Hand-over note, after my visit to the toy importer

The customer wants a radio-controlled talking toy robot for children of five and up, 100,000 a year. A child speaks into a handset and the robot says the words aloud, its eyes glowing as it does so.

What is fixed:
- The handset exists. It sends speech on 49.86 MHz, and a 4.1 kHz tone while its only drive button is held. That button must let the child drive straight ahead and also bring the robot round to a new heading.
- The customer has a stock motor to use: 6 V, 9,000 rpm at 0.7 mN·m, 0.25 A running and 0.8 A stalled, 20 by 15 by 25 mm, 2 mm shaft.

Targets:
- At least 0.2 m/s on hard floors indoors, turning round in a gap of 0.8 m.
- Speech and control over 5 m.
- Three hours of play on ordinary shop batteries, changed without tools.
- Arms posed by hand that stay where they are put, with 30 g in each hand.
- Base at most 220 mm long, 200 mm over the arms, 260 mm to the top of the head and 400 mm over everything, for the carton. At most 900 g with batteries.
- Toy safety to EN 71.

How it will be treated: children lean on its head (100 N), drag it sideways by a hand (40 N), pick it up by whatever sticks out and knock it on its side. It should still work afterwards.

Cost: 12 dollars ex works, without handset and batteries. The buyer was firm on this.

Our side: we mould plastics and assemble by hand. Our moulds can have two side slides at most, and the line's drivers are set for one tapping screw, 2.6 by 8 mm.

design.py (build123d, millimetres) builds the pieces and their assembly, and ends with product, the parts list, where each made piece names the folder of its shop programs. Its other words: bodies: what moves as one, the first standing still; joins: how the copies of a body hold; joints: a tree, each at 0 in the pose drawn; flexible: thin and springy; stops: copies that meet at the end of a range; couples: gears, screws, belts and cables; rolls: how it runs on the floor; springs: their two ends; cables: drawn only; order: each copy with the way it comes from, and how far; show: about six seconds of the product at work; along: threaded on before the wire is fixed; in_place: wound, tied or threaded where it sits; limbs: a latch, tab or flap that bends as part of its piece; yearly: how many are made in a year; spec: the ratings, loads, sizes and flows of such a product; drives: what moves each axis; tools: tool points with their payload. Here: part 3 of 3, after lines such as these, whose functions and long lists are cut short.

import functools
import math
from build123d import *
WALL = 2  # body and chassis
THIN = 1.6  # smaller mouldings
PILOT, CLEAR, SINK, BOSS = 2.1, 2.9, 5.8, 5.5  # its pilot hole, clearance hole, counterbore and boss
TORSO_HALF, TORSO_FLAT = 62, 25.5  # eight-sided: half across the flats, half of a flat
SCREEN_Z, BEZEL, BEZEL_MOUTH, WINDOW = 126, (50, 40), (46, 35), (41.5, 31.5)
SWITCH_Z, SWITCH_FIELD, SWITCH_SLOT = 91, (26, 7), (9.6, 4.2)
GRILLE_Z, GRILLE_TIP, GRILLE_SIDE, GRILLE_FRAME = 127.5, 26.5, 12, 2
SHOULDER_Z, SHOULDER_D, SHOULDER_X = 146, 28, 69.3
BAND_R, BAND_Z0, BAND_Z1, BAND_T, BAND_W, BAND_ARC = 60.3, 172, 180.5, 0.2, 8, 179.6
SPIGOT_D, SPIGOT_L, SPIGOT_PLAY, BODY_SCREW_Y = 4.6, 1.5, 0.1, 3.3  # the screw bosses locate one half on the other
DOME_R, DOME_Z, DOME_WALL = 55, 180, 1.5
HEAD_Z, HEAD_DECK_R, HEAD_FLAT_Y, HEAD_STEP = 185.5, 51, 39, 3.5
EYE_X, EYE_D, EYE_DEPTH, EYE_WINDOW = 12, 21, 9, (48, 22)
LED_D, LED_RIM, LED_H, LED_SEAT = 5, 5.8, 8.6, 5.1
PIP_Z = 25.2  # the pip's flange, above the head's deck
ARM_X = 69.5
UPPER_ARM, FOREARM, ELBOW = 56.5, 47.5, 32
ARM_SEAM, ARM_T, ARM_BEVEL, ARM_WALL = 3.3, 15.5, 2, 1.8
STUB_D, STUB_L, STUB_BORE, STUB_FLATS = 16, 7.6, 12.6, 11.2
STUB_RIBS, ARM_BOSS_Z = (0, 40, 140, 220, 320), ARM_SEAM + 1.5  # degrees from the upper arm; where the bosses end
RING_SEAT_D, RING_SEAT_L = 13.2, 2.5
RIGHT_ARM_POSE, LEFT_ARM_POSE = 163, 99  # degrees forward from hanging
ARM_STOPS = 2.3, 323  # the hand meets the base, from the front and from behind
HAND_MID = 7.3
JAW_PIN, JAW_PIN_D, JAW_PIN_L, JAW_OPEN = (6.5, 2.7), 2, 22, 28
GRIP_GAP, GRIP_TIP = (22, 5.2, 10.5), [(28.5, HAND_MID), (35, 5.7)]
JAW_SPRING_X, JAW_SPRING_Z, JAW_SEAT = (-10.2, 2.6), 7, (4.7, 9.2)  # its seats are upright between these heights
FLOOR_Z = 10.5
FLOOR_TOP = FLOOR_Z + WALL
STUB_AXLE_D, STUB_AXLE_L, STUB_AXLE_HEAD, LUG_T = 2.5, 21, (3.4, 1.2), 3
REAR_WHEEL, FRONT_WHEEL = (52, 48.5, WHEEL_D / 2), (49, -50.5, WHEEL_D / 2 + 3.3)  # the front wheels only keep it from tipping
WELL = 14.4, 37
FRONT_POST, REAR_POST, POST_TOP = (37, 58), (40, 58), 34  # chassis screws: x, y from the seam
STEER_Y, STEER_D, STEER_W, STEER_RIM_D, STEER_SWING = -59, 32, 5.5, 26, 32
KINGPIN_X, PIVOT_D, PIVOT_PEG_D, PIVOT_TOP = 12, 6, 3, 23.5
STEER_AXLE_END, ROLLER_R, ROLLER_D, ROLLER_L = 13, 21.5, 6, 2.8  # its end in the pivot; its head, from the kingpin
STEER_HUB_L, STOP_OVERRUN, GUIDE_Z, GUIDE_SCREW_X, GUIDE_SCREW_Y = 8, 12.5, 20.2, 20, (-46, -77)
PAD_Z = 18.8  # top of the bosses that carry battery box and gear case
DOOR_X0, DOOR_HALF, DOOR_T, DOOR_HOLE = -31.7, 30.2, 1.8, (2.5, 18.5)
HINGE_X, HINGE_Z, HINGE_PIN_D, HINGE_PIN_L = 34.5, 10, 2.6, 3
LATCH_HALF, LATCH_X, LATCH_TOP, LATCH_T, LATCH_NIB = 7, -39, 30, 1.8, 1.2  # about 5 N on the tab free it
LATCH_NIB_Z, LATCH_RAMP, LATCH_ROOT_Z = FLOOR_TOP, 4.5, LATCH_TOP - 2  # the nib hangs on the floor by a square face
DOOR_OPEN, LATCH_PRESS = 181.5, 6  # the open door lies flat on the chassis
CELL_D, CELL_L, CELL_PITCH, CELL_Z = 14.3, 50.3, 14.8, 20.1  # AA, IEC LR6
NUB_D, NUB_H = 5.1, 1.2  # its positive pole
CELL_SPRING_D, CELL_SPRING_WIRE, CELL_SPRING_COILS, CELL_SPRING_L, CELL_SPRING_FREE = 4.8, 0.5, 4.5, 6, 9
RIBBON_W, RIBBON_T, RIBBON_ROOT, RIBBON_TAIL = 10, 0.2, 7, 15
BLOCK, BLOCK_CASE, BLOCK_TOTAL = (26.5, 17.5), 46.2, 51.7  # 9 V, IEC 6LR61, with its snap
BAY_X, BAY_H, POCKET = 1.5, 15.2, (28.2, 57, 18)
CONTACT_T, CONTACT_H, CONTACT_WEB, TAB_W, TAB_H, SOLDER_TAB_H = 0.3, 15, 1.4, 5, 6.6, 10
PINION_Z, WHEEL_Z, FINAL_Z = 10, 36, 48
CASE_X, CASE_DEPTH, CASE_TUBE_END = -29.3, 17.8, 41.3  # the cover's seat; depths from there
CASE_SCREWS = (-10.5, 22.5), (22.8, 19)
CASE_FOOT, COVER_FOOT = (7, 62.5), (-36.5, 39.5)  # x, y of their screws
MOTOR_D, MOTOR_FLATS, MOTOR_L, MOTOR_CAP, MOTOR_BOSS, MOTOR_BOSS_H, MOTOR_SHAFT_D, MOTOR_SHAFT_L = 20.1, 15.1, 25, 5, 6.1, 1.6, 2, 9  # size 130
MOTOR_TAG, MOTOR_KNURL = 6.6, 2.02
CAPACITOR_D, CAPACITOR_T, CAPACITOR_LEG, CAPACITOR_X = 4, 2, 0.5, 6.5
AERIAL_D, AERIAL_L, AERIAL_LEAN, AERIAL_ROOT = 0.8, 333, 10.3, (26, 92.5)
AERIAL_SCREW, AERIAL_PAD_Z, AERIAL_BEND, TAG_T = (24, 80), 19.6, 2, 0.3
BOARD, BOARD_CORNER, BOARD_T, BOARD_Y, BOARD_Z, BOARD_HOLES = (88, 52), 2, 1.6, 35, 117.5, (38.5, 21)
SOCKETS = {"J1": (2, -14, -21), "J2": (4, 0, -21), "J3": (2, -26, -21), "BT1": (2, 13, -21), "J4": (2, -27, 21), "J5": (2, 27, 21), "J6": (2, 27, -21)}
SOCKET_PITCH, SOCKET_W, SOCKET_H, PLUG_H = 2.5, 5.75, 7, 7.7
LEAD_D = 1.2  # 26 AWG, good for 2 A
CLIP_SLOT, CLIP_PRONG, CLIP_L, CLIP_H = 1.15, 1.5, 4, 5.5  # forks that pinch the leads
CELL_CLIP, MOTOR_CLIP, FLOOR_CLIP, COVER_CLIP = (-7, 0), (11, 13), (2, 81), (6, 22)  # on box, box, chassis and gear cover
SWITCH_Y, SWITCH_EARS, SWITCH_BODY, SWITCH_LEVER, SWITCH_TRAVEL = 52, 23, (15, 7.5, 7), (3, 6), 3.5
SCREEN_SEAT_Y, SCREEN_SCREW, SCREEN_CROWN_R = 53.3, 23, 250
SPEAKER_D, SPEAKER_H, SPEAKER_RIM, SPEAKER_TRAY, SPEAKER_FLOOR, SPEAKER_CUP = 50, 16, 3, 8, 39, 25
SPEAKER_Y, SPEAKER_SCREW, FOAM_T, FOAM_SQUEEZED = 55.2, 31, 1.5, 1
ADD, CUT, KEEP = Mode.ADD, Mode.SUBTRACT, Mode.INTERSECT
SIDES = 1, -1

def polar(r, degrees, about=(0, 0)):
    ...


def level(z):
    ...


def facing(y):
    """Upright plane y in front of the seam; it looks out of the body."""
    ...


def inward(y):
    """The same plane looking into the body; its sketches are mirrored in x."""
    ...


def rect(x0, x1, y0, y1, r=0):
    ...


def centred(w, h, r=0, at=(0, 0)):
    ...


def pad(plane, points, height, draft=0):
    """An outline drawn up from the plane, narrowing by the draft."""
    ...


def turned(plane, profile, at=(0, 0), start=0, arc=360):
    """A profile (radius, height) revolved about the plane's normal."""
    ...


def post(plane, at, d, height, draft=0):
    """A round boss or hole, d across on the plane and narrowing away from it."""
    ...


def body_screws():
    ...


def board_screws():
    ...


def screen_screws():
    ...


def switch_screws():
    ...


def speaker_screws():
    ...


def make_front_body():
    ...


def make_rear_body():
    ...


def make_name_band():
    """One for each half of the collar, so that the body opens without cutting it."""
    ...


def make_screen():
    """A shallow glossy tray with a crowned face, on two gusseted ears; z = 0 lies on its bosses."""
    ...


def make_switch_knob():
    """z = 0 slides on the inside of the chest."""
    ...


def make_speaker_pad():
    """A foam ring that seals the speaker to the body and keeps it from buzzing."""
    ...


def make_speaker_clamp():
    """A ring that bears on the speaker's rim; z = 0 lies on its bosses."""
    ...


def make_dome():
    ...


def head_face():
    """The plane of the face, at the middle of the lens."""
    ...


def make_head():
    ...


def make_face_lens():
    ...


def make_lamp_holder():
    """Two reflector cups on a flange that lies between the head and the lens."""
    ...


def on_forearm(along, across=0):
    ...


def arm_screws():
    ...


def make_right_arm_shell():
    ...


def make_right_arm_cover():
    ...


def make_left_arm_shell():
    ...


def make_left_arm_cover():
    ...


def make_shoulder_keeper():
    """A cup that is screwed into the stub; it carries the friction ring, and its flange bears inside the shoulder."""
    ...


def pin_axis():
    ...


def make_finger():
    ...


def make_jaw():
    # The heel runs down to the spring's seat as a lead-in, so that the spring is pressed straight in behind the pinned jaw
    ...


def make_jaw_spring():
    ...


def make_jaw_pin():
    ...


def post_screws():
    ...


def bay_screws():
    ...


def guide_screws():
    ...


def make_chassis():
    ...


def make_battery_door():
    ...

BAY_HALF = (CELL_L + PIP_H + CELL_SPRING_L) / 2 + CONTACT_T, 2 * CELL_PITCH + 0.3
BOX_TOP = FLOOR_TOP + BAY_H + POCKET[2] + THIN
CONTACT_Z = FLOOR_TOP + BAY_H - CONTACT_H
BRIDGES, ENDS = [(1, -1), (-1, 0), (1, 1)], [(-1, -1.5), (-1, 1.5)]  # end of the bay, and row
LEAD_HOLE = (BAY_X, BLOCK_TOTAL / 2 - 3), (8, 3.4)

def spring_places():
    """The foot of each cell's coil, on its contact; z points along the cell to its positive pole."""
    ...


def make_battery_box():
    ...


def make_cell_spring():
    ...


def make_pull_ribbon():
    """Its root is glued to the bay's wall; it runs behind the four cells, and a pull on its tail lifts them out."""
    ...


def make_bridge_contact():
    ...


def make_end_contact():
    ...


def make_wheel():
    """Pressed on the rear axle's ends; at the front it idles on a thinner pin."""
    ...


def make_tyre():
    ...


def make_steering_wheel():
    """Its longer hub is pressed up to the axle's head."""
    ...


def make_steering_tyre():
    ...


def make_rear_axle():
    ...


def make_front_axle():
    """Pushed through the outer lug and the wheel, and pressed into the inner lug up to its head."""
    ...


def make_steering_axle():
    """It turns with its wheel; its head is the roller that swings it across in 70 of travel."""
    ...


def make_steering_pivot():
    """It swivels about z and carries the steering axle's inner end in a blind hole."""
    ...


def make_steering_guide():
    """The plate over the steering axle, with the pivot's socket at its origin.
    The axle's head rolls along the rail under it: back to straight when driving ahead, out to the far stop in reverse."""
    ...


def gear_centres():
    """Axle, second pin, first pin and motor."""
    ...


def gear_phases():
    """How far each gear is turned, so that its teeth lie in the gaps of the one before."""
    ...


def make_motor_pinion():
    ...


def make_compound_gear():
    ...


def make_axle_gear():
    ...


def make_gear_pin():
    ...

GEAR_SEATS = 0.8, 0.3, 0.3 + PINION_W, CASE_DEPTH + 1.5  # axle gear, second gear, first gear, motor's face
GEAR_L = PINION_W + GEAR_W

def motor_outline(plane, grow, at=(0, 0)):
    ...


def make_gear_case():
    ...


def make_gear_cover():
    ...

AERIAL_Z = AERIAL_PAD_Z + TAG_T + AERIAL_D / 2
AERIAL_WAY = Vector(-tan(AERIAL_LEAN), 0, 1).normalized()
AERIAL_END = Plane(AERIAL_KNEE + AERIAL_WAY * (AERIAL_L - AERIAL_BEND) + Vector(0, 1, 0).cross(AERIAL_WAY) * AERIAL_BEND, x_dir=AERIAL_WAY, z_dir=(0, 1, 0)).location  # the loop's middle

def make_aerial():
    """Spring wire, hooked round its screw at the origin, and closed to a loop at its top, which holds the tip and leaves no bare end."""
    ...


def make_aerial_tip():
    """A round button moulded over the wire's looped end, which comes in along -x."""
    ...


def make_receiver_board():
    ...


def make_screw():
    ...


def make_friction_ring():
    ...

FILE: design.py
def make_motor():
    with BuildPart() as motor:
        extrude(motor_outline(Plane.XY, 0), MOTOR_CAP - MOTOR_L)
        fillet(motor.faces().sort_by(Axis.Z)[-1].edges(), 0.9)
        extrude(motor_outline(level(MOTOR_CAP - MOTOR_L), -0.5), -MOTOR_CAP)
        add([post(Plane.XY, (0, 0), MOTOR_BOSS, MOTOR_BOSS_H), post(level(-MOTOR_L), (0, 0), MOTOR_BOSS, -1.5)])
        add([pad(level(-MOTOR_L), centred(0.4, 2, at=(side * MOTOR_TAG, 0)), -3) for side in SIDES])
        add(post(level(MOTOR_BOSS_H), (0, 0), MOTOR_SHAFT_D + 0.04, -4.2), mode=CUT)
    return motor.part


def make_motor_shaft():
    r, knurl, end = MOTOR_SHAFT_D / 2, MOTOR_KNURL / 2, MOTOR_SHAFT_L
    return turned(Plane.XY, [(0, -2.5), (r, -2.5), (r, 3), (knurl, 3.2), (knurl, end - 0.2), (r - 0.2, end), (0, end)])


def make_motor_capacitor():
    """In the motor's coordinates: one leg lies on the can, the other ends on a tag."""
    flat, middle, tag = MOTOR_FLATS / 2 + CAPACITOR_LEG / 2, MOTOR_CAP / 2 - MOTOR_L, -MOTOR_L - 1.5
    over = -flat - CAPACITOR_D / 2 - 0.3
    with BuildPart() as capacitor:
        add(turned(Plane.YZ, [(0, -CAPACITOR_T / 2), (CAPACITOR_D / 2, -CAPACITOR_T / 2, 0.8), (CAPACITOR_D / 2, CAPACITOR_T / 2, 0.8), (0, CAPACITOR_T / 2)], (over, middle)))
        with BuildLine() as legs:
            FilletPolyline((0, -1, tag), (0, -flat, tag), (0, over, middle), (0, -flat, middle + 4), (0, -flat, middle + 7), radius=1)
        with BuildSketch(Plane((0, -1, tag), z_dir=(0, -1, 0))):
            Circle(CAPACITOR_LEG / 2)
        sweep(path=legs.line)
    return capacitor.part


def make_cell():
    r, top = CELL_D / 2, CELL_L - NUB_H
    return turned(Plane.XY, [(0, 0), (r - 0.4, 0), (r, 0.5), (r, top - 0.5), (r - 0.4, top), (NUB_D / 2, top), (NUB_D / 2, CELL_L), (0, CELL_L)])


def make_block_battery():
    with BuildPart() as battery:
        add(pad(Plane.XY, centred(*BLOCK, 2.2), BLOCK_CASE))
        add([post(level(BLOCK_CASE), (side * 6.35, 0), d, 2.3) for side, d in zip(SIDES, (5.8, 8.6))])
    return battery.part


def make_battery_snap():
    with BuildPart() as snap:
        add(pad(level(BLOCK_CASE), centred(26, 13, 4), BLOCK_TOTAL - BLOCK_CASE))
        add([post(level(BLOCK_CASE), (side * 6.35, 0), d, 2.5) for side, d in zip(SIDES, (5.8, 8.6))], mode=CUT)
    return snap.part


def make_lamp():
    r = LED_D / 2
    with BuildPart() as lamp:
        add(turned(Plane.XY, [(0, 0), (LED_RIM / 2, 0), (LED_RIM / 2, 1), (r, 1), (r, LED_H, r - 0.05), (0, LED_H)]))
        add([pad(Plane.XY, centred(0.5, 0.5, at=(side * 1.27, 0)), -4) for side in SIDES])
    return lamp.part


def make_speaker_basket():
    r, a, b = SPEAKER_D / 2, SPEAKER_D / 2 - SPEAKER_RIM - 0.8, SPEAKER_FLOOR / 2
    with BuildPart() as basket:
        add(turned(Plane.XY, [(0, -SPEAKER_TRAY), (b, -SPEAKER_TRAY), (a, -1), (r, -1), (r, -1.5), (a + 0.5, -1.5), (b + 0.4, -SPEAKER_TRAY - 0.5), (SPEAKER_CUP / 2, -SPEAKER_TRAY - 0.5), (SPEAKER_CUP / 2, -SPEAKER_H, 0.5), (0, -SPEAKER_H)]))
        with PolarLocations((SPEAKER_CUP + SPEAKER_FLOOR) / 4, 6):
            Hole(2.5)
    return basket.part


def make_speaker_cone():
    a, coil, low = SPEAKER_D / 2 - SPEAKER_RIM, SPEAKER_CUP * 0.36, 0.6 - SPEAKER_TRAY
    line = [(a - 0.02, -1), (a - 0.8, -1), (a - 2.5, -0.65), (a - 4.3, -1), (coil, low), (coil / 2, low + 1.7), (0, low + 2.2)]
    return turned(Plane.XY, line + [(r, z + 0.25) for r, z in line[::-1]])


def make_speaker_gasket():
    return turned(Plane.XY, rect(SPEAKER_D / 2 - SPEAKER_RIM, SPEAKER_D / 2, -1, 0))


def make_speaker_terminals():
    return pad(level(-SPEAKER_TRAY - 0.5), centred(9.5, 6.4, at=(0, -(SPEAKER_FLOOR + SPEAKER_CUP) / 4)), -0.8)


def make_switch_body():
    w, h, deep = SWITCH_BODY
    with BuildPart() as switch:
        with BuildSketch():
            SlotCenterToCenter(SWITCH_EARS, h - 1)
            with GridLocations(SWITCH_EARS, 1, 2, 1):
                Circle(CLEAR / 2, mode=CUT)
        extrude(amount=-0.6)
        add(pad(Plane.XY, centred(w, h), -deep))
        add(pad(Plane.XY, centred(SWITCH_LEVER[0] + SWITCH_TRAVEL, SWITCH_LEVER[0] + 0.1), -3), mode=CUT)
        with Locations((0, 0, -deep - 1.5)), GridLocations(4.5, 4, 3, 2):
            Box(0.5, 1.8, 3)
    return switch.part


def make_switch_lever():
    return pad(level(-2.95), centred(SWITCH_LEVER[0], SWITCH_LEVER[0]), SWITCH_LEVER[1] + 2.95)


def socket(poles):
    w = (poles - 1) * SOCKET_PITCH + 4.9
    with BuildPart() as housing:
        add(pad(Plane.XY, centred(w, SOCKET_W), SOCKET_H))
        add(pad(level(SOCKET_H), centred(w - 1.6, SOCKET_W - 1.6), -5), mode=CUT)
        add(pad(level(SOCKET_H), centred(1.5, 2, at=(0, SOCKET_W / 2)), -4), mode=CUT)  # keyway
    return housing.part


def plug(poles):
    w = (poles - 1) * SOCKET_PITCH + 4.9
    with BuildPart() as housing:
        add(pad(level(SOCKET_H - 5), centred(w - 1.58, SOCKET_W - 1.58), PLUG_H))
        add(pad(level(SOCKET_H - 3.8), centred(1.3, 1.6, at=(0, SOCKET_W / 2 - 0.9)), 5))  # key
    return housing.part


def make_solder_tag():
    with BuildPart() as tag:
        add([post(Plane.XY, (0, 0), 4.8, TAG_T), pad(Plane.XZ.offset(-1.25), [(0, 0), (3.6, 0), (8.2, 4.6), (8, 4.8), (3.5, TAG_T), (0, TAG_T)], 2.5)])
        Hole(1.35)
    return tag.part


# ---- Places


def place(origin, z, x=None):
    return Plane(origin, x_dir=x, z_dir=z).location


def spot(location, x=0, y=0, z=0):
    return tuple((location * Pos(x, y, z)).position)


def way(location, x=0, y=0, z=0):
    return tuple(Vector(spot(location, x, y, z)) - location.position)


def arm_place(side):
    """side 1 is the left arm, at +x."""
    forward, down = polar(1, LEFT_ARM_POSE if side > 0 else RIGHT_ARM_POSE)[::-1]
    return place((side * ARM_X, 0, SHOULDER_Z), (side, 0, 0), (0, -forward, -down))


def hand_place(side):
    x, y = on_forearm(FOREARM)
    return arm_place(side) * Location((x, -side * y, 0), -side * ELBOW)


X, Y, Z, FLIP = (1, 0, 0), (0, 1, 0), (0, 0, 1), Rot(180, 0, 0)
DOWN, FRONT, WEST = (0, 0, -1), (0, -1, 0), (-1, 0, 0)
RIGHT, LEFT = ARMS = -1, 1
REAR = Rot(0, 0, 180)
HEAD = Pos(0, 0, HEAD_Z)
FACE = HEAD * head_face().location
CASE = place((CASE_X, *REAR_WHEEL[1:]), X, Y)
GEARS = [CASE * Location((*at, z), phase) for at, z, phase in zip(gear_centres(), GEAR_SEATS, gear_phases())]
MOTOR = CASE * Pos(*gear_centres()[3], GEAR_SEATS[3]) * FLIP
KINGPIN = Pos(KINGPIN_X, STEER_Y, STEER_D / 2)
STEER_WHEEL = place((0, STEER_Y, STEER_D / 2), X)
WHEELS = [place((side * x, y, z), X) for x, y, z in (REAR_WHEEL, FRONT_WHEEL) for side in ARMS]
STUB_AXLES = [place((side * (FRONT_WHEEL[0] + WELL[0] / 2 + LUG_T), *FRONT_WHEEL[1:]), (-side, 0, 0)) for side in ARMS]
SWITCH = place((0, -SWITCH_Y, SWITCH_Z), (0, -1, 0), X)
BOARD_AT = inward(BOARD_Y).location * Pos(0, BOARD_Z)
SPEAKER = REAR * place((0, -SPEAKER_Y, GRILLE_Z), (0, -1, 0), X)
BLOCK_AT = place((BAY_X, -BLOCK_TOTAL / 2, CELL_Z + CELL_D / 2 + RIBBON_T + BLOCK[1] / 2), Y, X)
AERIAL = Pos(*AERIAL_SCREW, AERIAL_Z)
TAG = Location((*AERIAL_SCREW, AERIAL_PAD_Z), 180)
LAMPS = [*(FACE * Pos(side * EYE_X, 0, -EYE_DEPTH - 1) for side in ARMS), HEAD * Pos(0, 0, PIP_Z)]
SOCKET_AT = {name: BOARD_AT * Pos(x, y, BOARD_T) for name, (_, x, y) in SOCKETS.items()}


def contact_place(end, row):
    return place((BAY_X + end * BAY_HALF[0], row * CELL_PITCH, CONTACT_Z), (-end, 0, 0), (0, -end, 0))


def sockets_of(poles):
    return [SOCKET_AT[name] for name, row in SOCKETS.items() if row[0] == poles]


SCREWS = {
    "body": [REAR * facing(BODY_SCREW_Y).location * Pos(*at) for at in body_screws()],
    "chassis": [Pos(*at, POST_TOP - 1.8) * FLIP for at in post_screws()],
    "screen": [inward(SCREEN_SEAT_Y - WALL).location * Pos(*at) for at in screen_screws()],
    "switch": [inward(SWITCH_Y - 0.6).location * Pos(*at) for at in switch_screws()],
    "board": [inward(BOARD_Y - BOARD_T).location * Pos(*at) for at in board_screws()],
    "speaker": [REAR * inward(SPEAKER_Y - 1.5 - WALL).location * Pos(*at) for at in speaker_screws()],
    "box": [Pos(*at, PAD_Z + THIN) for at in bay_screws()],
    "guide": [Pos(*at, GUIDE_Z + WALL) for at in guide_screws()],
    "gear cover": [CASE * Pos(*at, -THIN) * FLIP for at in CASE_SCREWS],
    "gear feet": [Pos(*at, PAD_Z + 1.8) for at in (CASE_FOOT, COVER_FOOT)],
    "aerial": [AERIAL * Pos(0, 0, AERIAL_D / 2)],
    **{f"{name} arm": [arm_place(side) * Pos(x, -side * y, ARM_SEAM) * FLIP for x, y in arm_screws()] for name, side in (("right", RIGHT), ("left", LEFT))},
    **{f"{name} keeper": [arm_place(side) * Pos(0, 0, ARM_BOSS_Z - THIN) * FLIP] for name, side in (("right", RIGHT), ("left", LEFT))},
}


def screws(*uses):
    owners = [use for use, places in SCREWS.items() for _ in places]
    return [f"Screw-{k}" for k, use in enumerate(owners, 1) if use in uses]


def copies(name, *numbers):
    return [f"{name}-{k}" for k in numbers]


if __name__ == "__main__":
    screw, lamp, cell, hub, rubber = make_screw(), make_lamp(), make_cell(), make_wheel(), make_tyre()
    finger, jaw, jaw_pin, jaw_spring = make_finger(), make_jaw(), make_jaw_pin(), make_jaw_spring()
    keeper, ring, gear, gear_pin, front_axle = make_shoulder_keeper(), make_friction_ring(), make_compound_gear(), make_gear_pin(), make_front_axle()
    bridge, end_contact, band = make_bridge_contact(), make_end_contact(), make_name_band()
    cell_spring, capacitor = make_cell_spring(), make_motor_capacitor()
    socket_2, socket_4, plug_2, plug_4 = socket(2), socket(4), plug(2), plug(4)
    assembly = Compound(children=[
        Location() * make_chassis(),  # Chassis-1
        Location() * make_front_body(),  # Front body-1
        REAR * make_rear_body(),  # Rear body-1
        *[half * Pos(0, 0, (BAND_Z0 + BAND_Z1 - BAND_W) / 2) * band for half in (Location(), REAR)],  # Name band
        Pos(0, 0, DOME_Z) * make_dome(),  # Dome-1
        HEAD * make_head(),  # Head-1
        FACE * make_face_lens(),  # Face lens-1
        FACE * make_lamp_holder(),  # Lamp holder-1
        *[at * lamp for at in LAMPS],  # Lamp
        place((0, -SCREEN_SEAT_Y, SCREEN_Z), (0, -1, 0), X) * make_screen(),  # Screen-1
        SWITCH * make_switch_body(),  # Switch body-1
        SWITCH * Pos(SWITCH_TRAVEL / 2, 0) * make_switch_lever(),  # Switch lever-1
        SWITCH * Pos(SWITCH_TRAVEL / 2, 0, TORSO_HALF - WALL - SWITCH_Y - 0.2) * make_switch_knob(),  # Switch knob-1
        BOARD_AT * make_receiver_board(),  # Receiver board-1
        *[at * socket_2 for at in sockets_of(2)],  # Two-pole socket
        *[at * socket_4 for at in sockets_of(4)],  # Four-pole socket
        *[at * plug_2 for at in sockets_of(2)],  # Two-pole plug
        *[at * plug_4 for at in sockets_of(4)],  # Four-pole plug
        SPEAKER * make_speaker_pad(),  # Speaker pad-1
        SPEAKER * make_speaker_basket(),  # Speaker basket-1
        SPEAKER * make_speaker_cone(),  # Speaker cone-1
        SPEAKER * make_speaker_gasket(),  # Speaker gasket-1
        SPEAKER * make_speaker_terminals(),  # Speaker terminals-1

        SPEAKER * Pos(0, 0, -1.5) * make_speaker_clamp(),  # Speaker clamp-1
        arm_place(RIGHT) * make_right_arm_shell(),  # Right arm shell-1
        arm_place(RIGHT) * make_right_arm_cover(),  # Right arm cover-1
        arm_place(LEFT) * make_left_arm_shell(),  # Left arm shell-1
        arm_place(LEFT) * make_left_arm_cover(),  # Left arm cover-1
        *[arm_place(side) * keeper for side in ARMS],  # Shoulder keeper
        *[arm_place(side) * Pos(0, 0, -STUB_L - RING_SEAT_L / 2) * ring for side in ARMS],  # Friction ring
        *[hand_place(side) * finger for side in ARMS],  # Finger
        *[hand_place(side) * jaw for side in ARMS],  # Jaw
        *[hand_place(side) * pin_axis().location * jaw_pin for side in ARMS],  # Jaw pin
        *[hand_place(side) * place((JAW_SPRING_X[0], 0, JAW_SPRING_Z), X) * jaw_spring for side in ARMS],  # Jaw spring
        Location() * make_battery_door(),  # Battery door-1
        Location() * make_battery_box(),  # Battery box-1
        *[contact_place(end, row) * bridge for end, row in BRIDGES],  # Bridge contact
        *[contact_place(end, row) * end_contact for end, row in ENDS],  # End contact
        *[plane.location * cell_spring for plane in spring_places()],  # Cell spring
        *[plane.location * Pos(0, 0, CELL_SPRING_L) * cell for plane in spring_places()],  # AA cell
        place((BAY_X - RIBBON_W / 2, 0, CELL_Z), X, Y) * make_pull_ribbon(),  # Pull ribbon-1
        BLOCK_AT * make_block_battery(),  # Block battery-1
        BLOCK_AT * make_battery_snap(),  # Battery snap-1
        CASE * make_gear_case(),  # Gear case-1
        CASE * make_gear_cover(),  # Gear cover-1
        MOTOR * make_motor(),  # Motor-1
        MOTOR * make_motor_shaft(),  # Motor shaft-1
        *[MOTOR * Pos(side * CAPACITOR_X, 0) * capacitor for side in SIDES],  # Motor capacitor
        GEARS[3] * Pos(0, 0, 0.5 - MOTOR_SHAFT_L) * make_motor_pinion(),  # Motor pinion-1
        *[at * gear for at in (GEARS[2], GEARS[1])],  # Compound gear
        *[at * Pos(0, 0, GEAR_L / 2) * gear_pin for at in (GEARS[2], GEARS[1])],  # Gear pin
        GEARS[0] * make_axle_gear(),  # Axle gear-1
        place((0, *REAR_WHEEL[1:]), X) * make_rear_axle(),  # Rear axle-1
        *[at * front_axle for at in STUB_AXLES],  # Front axle
        STEER_WHEEL * Pos(0, 0, KINGPIN_X - ROLLER_R) * make_steering_axle(),  # Steering axle-1
        *[at * hub for at in WHEELS],  # Wheel
        *[at * rubber for at in WHEELS],  # Tyre
        KINGPIN * make_steering_pivot(),  # Steering pivot-1
        STEER_WHEEL * make_steering_wheel(),  # Steering wheel-1
        STEER_WHEEL * make_steering_tyre(),  # Steering tyre-1
        Pos(KINGPIN_X, STEER_Y, GUIDE_Z) * make_steering_guide(),  # Steering guide-1
        TAG * make_solder_tag(),  # Aerial tag-1
        AERIAL * make_aerial(),  # Aerial-1
        AERIAL * AERIAL_END * make_aerial_tip(),  # Aerial tip-1
        *[at * screw for places in SCREWS.values() for at in places],  # Screw
    ])


# ---- Wiring

SLACK_PITCH, PAIR_PITCH = 14, 1.4


def lead(colour, start, *via, to):
    """A wire from one terminal through some points to another; a terminal is (point, the way out of it)."""
    points = [Vector(p) for p in (start[0], *via, to[0])]
    ways = [Vector(start[1]), *((b - a).normalized() + (c - b).normalized() for a, b, c in zip(points, points[1:], points[2:])), -Vector(to[1])]
    return {"d": LEAD_D, "finish": f"{colour} plastic", "through": [["frame", tuple(p), tuple(w.normalized())] for p, w in zip(points, ways)]}


def slack(about, r, start, end, top):
    """A loose turn that winds down from one angle to another as it rises: length to spare, so that chassis and back can lie beside the body."""
    steps = round((start - end) / 60)
    angles = [start + (end - start) * k / steps for k in range(steps + 1)]
    return [(*polar(r, angle, about), top - SLACK_PITCH * (angle - end) / 360) for angle in angles]


def pole(name, number):
    """Where a wire leaves a plug."""
    return spot(SOCKET_AT[name], (number - (SOCKETS[name][0] + 1) / 2) * SOCKET_PITCH, 0, SOCKET_H - 5 + PLUG_H), Y


def before(name, number, y, rise):
    x, _, z = pole(name, number)[0]
    return x, y, z + rise


def lamp_leg(k, side):
    return spot(LAMPS[k], side * 1.27, 0, -4), way(LAMPS[k], z=-1)


def cell_tag(row):
    return spot(contact_place(-1, row), 0, CONTACT_H + SOLDER_TAB_H, CONTACT_T / 2), Z


def switch_tag(x, y):
    return spot(SWITCH, 4.5 * x, 2 * y, -SWITCH_BODY[2] - 3), (0, 0.5, -1)


def in_clip(at, z, run, number=1):
    """Where the first or second lead enters and leaves a clip that stands at that height."""
    return [(at[0] + k * run[0] * CLIP_L, at[1] + k * run[1] * CLIP_L, z + CLIP_H - 2.6 + PAIR_PITCH * (number - 1.5)) for k in (-1, 0, 1)]


def cables():
    wires = []
    for number, colour, row in ((1, "red", -1.5), (2, "black", 1.5)):
        wires.append(lead(colour, cell_tag(row), (-23, row * 9, 48), *in_clip(CELL_CLIP, BOX_TOP, X, number), *slack((0, -8), 10 + PAIR_PITCH * number, 30, -390, 78), before("J1", number, -12, -6), to=pole("J1", number)))
    # The snap's leads slide through the battery box until a knot stops them, with the block outside the door; the knot is left out
    for number, colour, x in ((1, "orange", 1), (2, "black", -1)):
        start = (BAY_X + x, LEAD_HOLE[0][1], BLOCK_AT.position.Z + 6.5)
        wires.append(lead(colour, (start, Z), (BAY_X + x, start[1], 49), *slack((-7, 25), 8 + PAIR_PITCH * number, 0, -480, 80), before("BT1", number, -11, -3), to=pole("BT1", number)))
    for number, colour, x, y in ((1, "red", 1, -1), (2, "red", 0, -1), (3, "orange", 1, 1), (4, "orange", 0, 1)):
        wires.append(lead(colour, switch_tag(x, y), before("J2", number, -31, -15), before("J2", number, -17, -9), to=pole("J2", number)))
    # The motor's leads are a twisted pair, drawn side by side
    for number, colour, side in ((1, "green", -1), (2, "yellow", 1)):
        x, y, z = spot(MOTOR, side * MOTOR_TAG, 0, -MOTOR_L - 3)
        wires.append(lead(colour, ((x, y, z), X), (x + 7 + side, y - 3 * side - 2, z + 5), (21 + side, 30, 43), (14, 23, 49 + 0.7 * side), *in_clip(MOTOR_CLIP, BOX_TOP, FRONT, number), *slack((24, 2), 9 + PAIR_PITCH * number, -140, -440, 72), before("J3", number, -10, -7), to=pole("J3", number)))
    x, y, z = spot(MOTOR, 0, -MOTOR_FLATS / 2, -13)
    wires.append(lead("black", ((x, y, z), (0, -1, 1)), (x - 1, 37, 44), (-6, 32.2, 43), (-16, 32.2, 43), (-24, 28, 44), to=cell_tag(1.5)))
    for number, side in ((1, 1), (2, -1)):
        x, y, z = spot(SPEAKER, side * 2.5, -(SPEAKER_FLOOR + SPEAKER_CUP) / 4, -SPEAKER_TRAY - 1.3)
        wires.append(lead("white", ((x, y, z), (0, -1, 0)), *slack((14, 14), 13 + PAIR_PITCH * side / 2, 130, -330, 128), before("J4", number, -6, -8), to=pole("J4", number)))
    x, y, z = spot(LAMPS[2])
    wires.append(lead("red", lamp_leg(0, -1), (-14, -2, 193), before("J5", 1, -9, 18), to=pole("J5", 1)))
    wires.append(lead("red", lamp_leg(0, 1), (-9, 1, z - 14), (-4, 4, z - 14), to=lamp_leg(2, -1)))
    wires.append(lead("red", lamp_leg(1, -1), (9, 1, z - 14), (4, 4, z - 14), to=lamp_leg(2, 1)))
    wires.append(lead("black", lamp_leg(1, 1), (11, -2, 189), before("J5", 2, -8, 16), to=pole("J5", 2)))
    # The aerial's lead keeps to the side away from the brushes and the motor's leads, and crosses high over the axle
    x, y, z = spot(CASE, *COVER_CLIP, -THIN - CLIP_H / 2)
    over_axle = [(x - 1, y + 15, z - 4), *((x, y - k * CLIP_L, z) for k in (-1, 0, 1)), (x - 1, y - 18, z + 4)]
    wires.append(lead("blue", (spot(TAG, 8.1, 0, 4.7), (-1, 0, 0.3)), *in_clip(FLOOR_CLIP, FLOOR_TOP, WEST, 2), (-26, 81, 24), *over_axle, (-32, 21, 54), (-35, 8, 76), *slack((-24, 4), 12, 150, -300, 104), before("J6", 1, -8, 2), to=pole("J6", 1)))
    return wires


# ---- The product


def moulded(folder, material, finish):
    return {"folder": folder, "material": material, "finish": finish}


def connectors(part):
    return [f"{kind}-pole {part}-{k}" for kind, poles in (("Two", 2), ("Four", 4)) for k, _ in enumerate(sockets_of(poles), 1)]


def plugs(*names):
    in_order = [name for poles in (2, 4) for name, row in SOCKETS.items() if row[0] == poles]
    return [connectors("plug")[in_order.index(name)] for name in names]


def arm_steps(name, side, k):
    out, hand, cover = way(arm_place(side), z=1), hand_place(side), f"{name.title()} arm cover-1"
    inner = way(arm_place(side), z=-1)
    return [
        {"group": f"{name} hand", "steps": [
            {"put": [f"Finger-{k}"]},
            {"put": [f"Jaw-{k}"], "from": out, "travel": 25},
            {"put": [f"Jaw pin-{k}"], "from": way(hand, y=1), "travel": 30},
            {"put": [f"Jaw spring-{k}"], "from": out, "travel": 20}]},
        {"group": f"{name} keeper", "steps": [{"put": [f"Shoulder keeper-{k}"]}, {"put": [f"Friction ring-{k}"], "from": out, "travel": 20}]},
        {"group": f"{name} arm", "steps": [
            {"put": [f"{name.title()} arm shell-1"]},
            {"put": [f"@{name} hand"], "from": inner, "travel": 25},
            {"put": [cover], "from": inner, "travel": 25},
            {"put": screws(f"{name} arm"), "from": inner, "travel": 20},
            {"put": [f"@{name} keeper"], "from": inner, "travel": 20},
            {"put": screws(f"{name} keeper"), "from": inner, "travel": 30}]}]


def step(names, source=None, travel=30):
    return {"put": names, **({"from": source, "travel": travel} if source else {})}


def hinge(name, on, at, axis, **more):
    return {"name": name, "type": "hinge", "on": on, "moves": name, "at": at, "axis": axis, **more}


def arm_joints(name, side, k, pose):
    pin = hand_place(side) * pin_axis().location
    return [
        hinge(f"{name} arm", "frame", spot(arm_place(side)), (-1, 0, 0), range=[stop - pose for stop in ARM_STOPS], holds_by=[f"Friction ring-{k}", "Front body-1"]),
        hinge(f"{name} jaw", f"{name} arm", spot(pin), way(pin, z=1), range=[0, JAW_OPEN])]


SILVER, NAVY, BLACK = "#b2b4b6 plastic", "#1f3550 plastic", "#1e2022 plastic"
SPEAKER_UNIT, MOTOR_UNIT = "small loudspeaker 50 x 16, 8 ohm, 0.5 W", "small brushed DC motor 130, 6 V, 12500 rpm, knurled shaft"
SWITCH_UNIT = "slide switch DPDT with mounting ears, 3.5 mm travel, 30 V 1.5 A"
CONTACTS = ["End contact-1", *copies("Bridge contact", 1, 2, 3), "End contact-2"]
SPRUNG = ["Bridge contact-1", "Bridge contact-2", "Bridge contact-3", "End contact-2"]  # the contact under each cell's coil
RATIO = FINAL_Z * WHEEL_Z**2 / PINION_Z**3
STAGE_YIELD, MOTOR_RATED, MOTOR_STALL, MOTOR_RPM = 0.9, 0.0007, 0.003, 9000  # N m and rpm behind the bridge

product = {
    "name": "Radio-controlled talking toy robot",
    "yearly": 100000,
    "pieces": {
        "Front body": moulded("front_body", "ABS", SILVER),
        "Rear body": moulded("rear_body", "ABS", SILVER),
        "Name band": {"folder": "name_band", "material": "PET", "finish": "#1a58b0 plastic", "flexible": True},
        "Dome": moulded("dome", "PC", "#9a92d0 clear"),
        "Head": moulded("head", "ABS", "#e6dcdc plastic"),
        "Face lens": moulded("face_lens", "PS", "#8c1228 clear"),
        "Lamp holder": moulded("lamp_holder", "ABS", "#7a1020 plastic"),
        "Screen": moulded("screen", "ABS", "#14161a plastic"),
        "Switch knob": moulded("switch_knob", "ABS", BLACK),
        "Speaker clamp": moulded("speaker_clamp", "ABS", BLACK),
        "Speaker pad": {"folder": "speaker_pad", "material": "foam", "finish": "grey"},
        "Right arm shell": moulded("right_arm_shell", "ABS", NAVY),
        "Left arm shell": moulded("left_arm_shell", "ABS", NAVY),
        "Right arm cover": moulded("right_arm_cover", "ABS", BLACK),
        "Left arm cover": moulded("left_arm_cover", "ABS", BLACK),
        "Shoulder keeper": moulded("shoulder_keeper", "acetal (POM)", "white plastic"),
        "Finger": moulded("finger", "ABS", NAVY),
        "Jaw": moulded("jaw", "ABS", BLACK),
        "Jaw pin": {"folder": "jaw_pin", "material": "cold-heading steel C10C", "finish": "nickel"},
        "Jaw spring": {"folder": "jaw_spring", "material": "spring steel", "finish": "steel"},
        "Chassis": moulded("chassis", "ABS", BLACK),
        "Battery door": moulded("battery_door", "ABS", BLACK),
        "Battery box": moulded("battery_box", "ABS", BLACK),
        "Bridge contact": {"folder": "bridge_contact", "material": "phosphor bronze", "finish": "nickel"},
        "End contact": {"folder": "end_contact", "material": "phosphor bronze", "finish": "nickel"},
        "Cell spring": {"folder": "cell_spring", "material": "spring steel", "finish": "nickel"},
        "Pull ribbon": {"folder": "pull_ribbon", "material": "fabric", "finish": "black fabric", "flexible": True},
        "Gear case": moulded("gear_case", "acetal (POM)", "#d8d4c4 plastic"),
        "Gear cover": moulded("gear_cover", "acetal (POM)", "#d8d4c4 plastic"),
        "Motor pinion": {"folder": "motor_pinion", "material": "brass C360", "finish": "brass"},
        "Compound gear": moulded("compound_gear", "acetal (POM)", "white plastic"),
        "Axle gear": moulded("axle_gear", "PA6", "white plastic"),
        "Gear pin": {"folder": "gear_pin", "material": "cold-heading steel C10C", "finish": "nickel"},
        "Rear axle": {"folder": "rear_axle", "material": "cold-heading steel C10C", "finish": "nickel"},
        "Front axle": {"folder": "front_axle", "material": "cold-heading steel C10C", "finish": "nickel"},
        "Steering axle": {"folder": "steering_axle", "material": "cold-heading steel C10C", "finish": "nickel"},
        "Wheel": moulded("wheel", "ABS", "#c8c8c8 plastic"),
        "Tyre": moulded("tyre", "rubber NR", "black rubber"),
        "Steering pivot": moulded("steering_pivot", "acetal (POM)", "white plastic"),
        "Steering wheel": moulded("steering_wheel", "acetal (POM)", "#c8c8c8 plastic"),
        "Steering tyre": moulded("steering_tyre", "rubber NR", "black rubber"),
        "Steering guide": moulded("steering_guide", "acetal (POM)", "#d8d4c4 plastic"),
        "Aerial": {"folder": "aerial", "material": "stainless spring steel 301", "finish": "stainless steel", "flexible": True},
        "Aerial tip": moulded("aerial_tip", "PP", "#e0242c plastic"),
        "Receiver board": {"folder": "receiver_board", "material": "FR4", "finish": "green"},
        "Screw": {"bought": "TAPPING 2.6x8"},
        "Friction ring": {"bought": "ORING 13x2", "material": "rubber NBR"},
        "AA cell": {"bought": "CELL AA", "grams": 23},
        "Lamp": {"bought": "LED 5", "finish": "red plastic"},
        "Block battery": {"bought": "9 V battery 6LR61 alkaline, 0.55 Ah", "material": "steel case with cells", "finish": "printed grey", "grams": 46},
        "Battery snap": {"bought": "snap clip for a 9 V battery, with two leads", "material": "pvc", "finish": "black plastic", "grams": 2.4},
        "Motor": {"bought": MOTOR_UNIT, "material": "steel", "finish": "zinc steel", "grams": 16.6},
        "Motor shaft": {"bought": MOTOR_UNIT, "material": "steel", "finish": "steel", "grams": 0.27},
        "Motor capacitor": {"bought": "ceramic disc capacitor 100 nF 50 V", "material": "ceramic, tinned copper legs", "finish": "#c8702c plastic", "grams": 0.1},
        "Speaker basket": {"bought": SPEAKER_UNIT, "material": "zinc steel", "finish": "zinc steel", "grams": 35.7},
        "Speaker cone": {"bought": SPEAKER_UNIT, "material": "paper or polyester film", "finish": "black", "grams": 0.5, "flexible": True},
        "Speaker gasket": {"bought": SPEAKER_UNIT, "material": "grey board", "finish": "grey", "grams": 0.38},
        "Speaker terminals": {"bought": SPEAKER_UNIT, "material": "epoxy board with solder pads", "finish": "green", "grams": 0.1},
        "Switch body": {"bought": SWITCH_UNIT, "material": "zinc steel", "finish": "zinc steel", "grams": 2.5},
        "Switch lever": {"bought": SWITCH_UNIT, "material": "pom", "finish": "black plastic", "grams": 0.1},
        "Two-pole socket": {"bought": "board connector JST B2B-XH-A, 3 A", "material": "PA6", "finish": "white plastic", "grams": 0.2},
        "Four-pole socket": {"bought": "board connector JST B4B-XH-A, 3 A", "material": "PA6", "finish": "white plastic", "grams": 0.4},
        "Two-pole plug": {"bought": "crimp connector housing JST XHP-2, 3 A", "material": "PA6", "finish": "white plastic", "grams": 0.2},
        "Four-pole plug": {"bought": "crimp connector housing JST XHP-4, 3 A", "material": "PA6", "finish": "white plastic", "grams": 0.4},
        "Aerial tag": {"bought": "solder tag M2.5, tail bent up 45 deg", "material": "brass, tinned", "finish": "tinned", "grams": 0.08},
    },
    "bodies": {
        "frame": ["Chassis-1"],
        **{f"{name} arm": [f"{name.title()} arm shell-1", f"{name.title()} arm cover-1", f"Shoulder keeper-{k}", f"Friction ring-{k}", f"Finger-{k}", f"Jaw pin-{k}", f"Jaw spring-{k}", *screws(f"{name} arm", f"{name} keeper")] for k, name in enumerate(("right", "left"), 1)},
        "right jaw": ["Jaw-1"],
        "left jaw": ["Jaw-2"],
        "rear axle": ["Rear axle-1", "Axle gear-1", *copies("Wheel", 1, 2), *copies("Tyre", 1, 2)],
        "second gear": ["Compound gear-2"],
        "first gear": ["Compound gear-1"],
        "rotor": ["Motor shaft-1", "Motor pinion-1"],
        "right front wheel": ["Wheel-3", "Tyre-3"],
        "left front wheel": ["Wheel-4", "Tyre-4"],
        "steering": ["Steering pivot-1"],
        "steering wheel": ["Steering axle-1", "Steering wheel-1", "Steering tyre-1"],
        "door": ["Battery door-1"],
        "switch": ["Switch lever-1", "Switch knob-1"],
    },
    "joins": [
        ["Name band-1", "Front body-1", "glue"], ["Name band-2", "Rear body-1", "glue"],
        ["Face lens-1", "Head-1", "glue"],
        ["Lamp-1", "Lamp holder-1", "glue"], ["Lamp-2", "Lamp holder-1", "glue"], ["Lamp-3", "Head-1", "glue"],
        ["Switch knob-1", "Switch lever-1", "press"],
        *[[name, "Receiver board-1", "solder"] for name in connectors("socket")],
        *[[*pair, "press"] for pair in zip(connectors("plug"), connectors("socket"))],
        *[[f"Jaw pin-{k}", f"Finger-{k}", "press"] for k in (1, 2)],
        *[[name, "Battery box-1", "snap"] for name in CONTACTS],
        *[[f"Cell spring-{k}", name, "solder"] for k, name in enumerate(SPRUNG, 1)],
        ["Pull ribbon-1", "Battery box-1", "glue"],
        *[[name, "Motor-1", "solder"] for name in copies("Motor capacitor", 1, 2)],
        ["Battery snap-1", "Block battery-1", "press"],  # press studs that come off by hand
        ["Motor pinion-1", "Motor shaft-1", "press"], ["Axle gear-1", "Rear axle-1", "press"],
        *[[f"Wheel-{k}", "Rear axle-1", "press"] for k in (1, 2)],
        *[[f"Front axle-{k}", "Chassis-1", "press"] for k in (1, 2)],
        ["Steering wheel-1", "Steering axle-1", "press"],
        *[[f"Tyre-{k}", f"Wheel-{k}", "press"] for k in range(1, 5)], ["Steering tyre-1", "Steering wheel-1", "press"],  # stretched over the ridge
        ["Aerial tip-1", "Aerial-1", "overmould"],
    ],
    "joints": [
        hinge("rear axle", "frame", spot(GEARS[0]), X),
        hinge("second gear", "frame", spot(GEARS[1]), X),
        hinge("first gear", "frame", spot(GEARS[2]), X),
        hinge("rotor", "frame", spot(MOTOR), X),
        hinge("right front wheel", "frame", spot(WHEELS[2]), X),
        hinge("left front wheel", "frame", spot(WHEELS[3]), X),
        hinge("steering", "frame", spot(KINGPIN), Z, range=[0, STEER_SWING], holds_by="load"),
        hinge("steering wheel", "steering", spot(STEER_WHEEL), X),
        *arm_joints("right", RIGHT, 1, RIGHT_ARM_POSE),
        *arm_joints("left", LEFT, 2, LEFT_ARM_POSE),
        hinge("door", "frame", (HINGE_X, 0, HINGE_Z), FRONT, range=[0, DOOR_OPEN], after={"latch": LATCH_PRESS}, holds_by=["latch", "Chassis-1"], lifted=True),
        {"name": "switch", "type": "slide", "on": "frame", "moves": "switch", "at": spot(SWITCH), "axis": X, "range": [-SWITCH_TRAVEL, 0]},
    ],
    "limbs": [{"name": "latch", "of": "Battery door-1", "box": [[LATCH_X - 2, -LATCH_HALF - 0.1, FLOOR_Z - 2.5], [DOOR_X0 - 1.9, LATCH_HALF + 0.1, LATCH_ROOT_Z]], "at": [DOOR_X0 - 3.4, 0, LATCH_ROOT_Z], "axis": FRONT, "range": [0, LATCH_PRESS]}],
    "stops": [
        *[{"joint": "steering", "at": at, "between": ["Steering axle-1", "Chassis-1"]} for at in (0, STEER_SWING)],
        {"joint": "door", "at": DOOR_OPEN, "between": ["Battery door-1", "Chassis-1"]},
        *[{"joint": f"{name} jaw", "at": 0, "between": [f"Jaw-{k}", f"Finger-{k}"]} for k, name in enumerate(("right", "left"), 1)],
        *[{"joint": f"{name} jaw", "at": JAW_OPEN, "between": [f"Jaw-{k}", f"{name.title()} arm shell-1"]} for k, name in enumerate(("right", "left"), 1)],
        *[{"joint": f"{name} arm", "at": stop - pose, "between": [f"Finger-{k}", body]} for k, name, pose in ((1, "right", RIGHT_ARM_POSE), (2, "left", LEFT_ARM_POSE)) for stop, body in zip(ARM_STOPS, ("Front body-1", "Rear body-1"))],
        *[{"joint": "switch", "at": at, "between": ["Switch lever-1", "Switch body-1"]} for at in (-SWITCH_TRAVEL, 0)],
    ],
    "couples": [
        {"follows": "second gear", "drive": "rear axle", "ratio": -FINAL_Z / PINION_Z, "between": ["Compound gear-2", "Axle gear-1"]},
        {"follows": "first gear", "drive": "second gear", "ratio": -WHEEL_Z / PINION_Z, "between": ["Compound gear-1", "Compound gear-2"]},
        {"follows": "rotor", "drive": "first gear", "ratio": -WHEEL_Z / PINION_Z, "between": ["Motor pinion-1", "Compound gear-1"]},
    ],
    "drives": [{"joint": "rear axle", "by": ["Motor-1", "Motor shaft-1"], "rated": MOTOR_RATED * RATIO * STAGE_YIELD**3, "peak": MOTOR_STALL * RATIO * STAGE_YIELD**3, "speed": 6 * MOTOR_RPM / RATIO}],
    "tools": [{"on": f"Finger-{k}", "at": spot(hand_place(side), GRIP_GAP[0], 0, HAND_MID), "payload_kg": 0.03} for k, side in enumerate(ARMS, 1)],
    "rolls": {"along": FRONT, "wheels": [["rear axle", "Tyre-1"], ["steering wheel", "Steering tyre-1"]], "driven_by": "rear axle"},
    "springs": [{"copy": f"Jaw spring-{k}", "from": [f"{name} arm", spot(hand_place(side), JAW_SPRING_X[0], 0, JAW_SPRING_Z)], "to": [f"{name} jaw", spot(hand_place(side), JAW_SPRING_X[1], 0, JAW_SPRING_Z)]} for k, name, side in ((1, "right", RIGHT), (2, "left", LEFT))],
    # Supply rails, both broken by the two-pole switch on J2, which is also the stop:
    # - 6 V from four AA cells on J1, 0.25 A at most running and 0.8 A stalled, behind a resettable fuse that holds 0.25 A and trips
    #   at 0.5 A: the bridge and, on J3, the motor. A capacitor joins each of its tags to the can, which is earthed to the cells' minus.
    #   A suppressor across the rail takes what the motor generates when the robot is pushed along while switched off.
    # - 9 V from the block on BT1, 0.02 A idle and 0.11 A at the loudest, behind a like fuse and a diode: the amplifier with the
    #   speaker on J4, and the three lamps in series on J5.
    # - 5 V from a regulator on the 9 V rail, 0.013 A: the detector with its aerial on J6, squelch, tone decoder, direction latch
    #   and the bridge's logic.
    # The bridge shorts the motor to stop it; there is no other brake, and no encoder, sensor or fan.
    "cables": cables(),
    "order": [
        *arm_steps("right", RIGHT, 1),
        *arm_steps("left", LEFT, 2),
        {"group": "motor", "steps": [step(["Motor-1", "Motor shaft-1"]), step(copies("Motor capacitor", 1, 2), Z, 15)]},
        {"group": "axle", "steps": [step(["Rear axle-1"]), step(["Axle gear-1"], WEST, 50)]},
        *[{"group": f"wheel {k}", "steps": [step([f"Wheel-{k}"]), step([f"Tyre-{k}"], X, 15)]} for k in range(1, 5)],
        {"group": "drive", "steps": [
            step(["Gear case-1"]), step(["@motor"], X, 25), step(["Motor pinion-1"], WEST), step(copies("Gear pin", 1, 2), WEST),
            step(["Compound gear-1"], WEST), step(["Compound gear-2"], WEST), step(["@axle"], WEST, 100), step(["Gear cover-1"], WEST, 45),
            step(screws("gear cover"), WEST, 20), step(["@wheel 1"], WEST, 20), step(["@wheel 2"], X, 20)]},
        {"group": "steering wheel", "steps": [step(["Steering wheel-1"]), step(["Steering tyre-1"], X, 15), step(["Steering axle-1"], WEST)]},
        {"group": "steering", "steps": [step(["Steering pivot-1"]), step(["@steering wheel"], WEST)]},
        {"group": "block", "steps": [step(["Block battery-1"]), step(["Battery snap-1"], Y, 10)]},
        *[{"group": f"contact {k}", "steps": [step([name]), step([f"Cell spring-{k}"], tuple(plane.z_dir), 10)]} for k, (name, plane) in enumerate(zip(SPRUNG, spring_places()), 1)],
        {"group": "box", "steps": [
            step(["Battery box-1"]), step(["End contact-1", *(f"@contact {k}" for k in range(1, 5))], DOWN),
            step(["@block"], DOWN, 40), step(copies("AA cell", 1, 2, 3, 4), DOWN), {"put": ["Pull ribbon-1"], "in_place": "wound"}]},
        {"group": "aerial", "steps": [step(["Aerial-1"]), step(["Aerial tip-1"], tuple(AERIAL_WAY), 10)]},
        {"group": "chassis", "steps": [
            step(["Chassis-1"]), step(["Battery door-1"], Z), step(["@box"], Z, 40), step(screws("box"), Z),
            step(["@drive"], Z, 45), step(screws("gear feet"), Z, 40),
            step(["@wheel 3", "@wheel 4"], Z, 40), step(["Front axle-1"], WEST, 40), step(["Front axle-2"], X, 40),
            step(["@steering"], Z, 40), step(["Steering guide-1"], Z), step(screws("guide"), Z),
            step(["Aerial tag-1"], Z), step(["@aerial"], Z), step(screws("aerial"), Z)]},
        {"group": "eyes", "steps": [step(["Lamp holder-1"]), step(copies("Lamp", 1, 2), way(FACE, z=-1), 15)]},
        {"group": "head", "steps": [
            step(["Head-1"]), step(["Lamp-3"], DOWN, 45), step(["@eyes"], way(FACE, z=1), 45), step(["Face lens-1"], way(FACE, z=1), 40), step(["Dome-1"], Z, 50)]},
        {"group": "back", "steps": [
            step(["Rear body-1"]), step(["Name band-2"], Y, 70), step(["Speaker pad-1"], FRONT, 70),
            step(["Speaker basket-1", "Speaker cone-1", "Speaker gasket-1", "Speaker terminals-1"], FRONT, 70),
            step(["Speaker clamp-1"], FRONT, 70), step(screws("speaker"), FRONT, 70)]},
        {"group": "board", "steps": [step(["Receiver board-1"]), step(connectors("socket"), Y, 10)]},
        step(["Front body-1"]), step(["Name band-1"], FRONT, 70), step(["Screen-1"], Y, 70), step(screws("screen"), Y, 70),
        step(["Switch knob-1"], Y, 70), step(["Switch body-1", "Switch lever-1"], Y, 70), step(screws("switch"), Y, 70),
        step(["@board"], Y, 50), step(screws("board"), Y, 50),
        step(["@head"], Y, 70), step(["@right arm"], Y, 40), step(["@left arm"], Y, 40),
        step(plugs("J2", "J4", "J5"), Y, 40),
        step(["@back"], Y, 70), step(screws("body"), Y, 70),
        # The chassis' leads are plugged in through the waist of the closed body
        {"put": plugs("J1", "J3", "BT1", "J6"), "path": [(0, 12, 0), (0, 0, -100)]},
        step(["@chassis"], DOWN, 40), step(screws("chassis"), DOWN, 40),
    ],
    # Only the rear axle is driven: a hand moves arms and jaws, and the floor the steering.
    "show": [
        {"light": True, "seconds": 0.5},
        {"move": {"rear axle": 540, "right arm": -90, "left arm": -40}, "seconds": 2},
        {"move": {"right jaw": JAW_OPEN, "left jaw": JAW_OPEN}, "seconds": 0.7},
        {"move": {"right jaw": 0, "left jaw": 0, "steering": STEER_SWING}, "seconds": 0.7},
        {"move": {"rear axle": 0, "right arm": 0, "left arm": 0}, "seconds": 2},
        {"move": {"steering": 0}, "seconds": 0.4},
    ],
    "spec": {"grams": 760, "volts": 6, "loads": [{"on": "Dome-1", "newtons": 100, "way": DOWN}]},  # a child leans on it
}
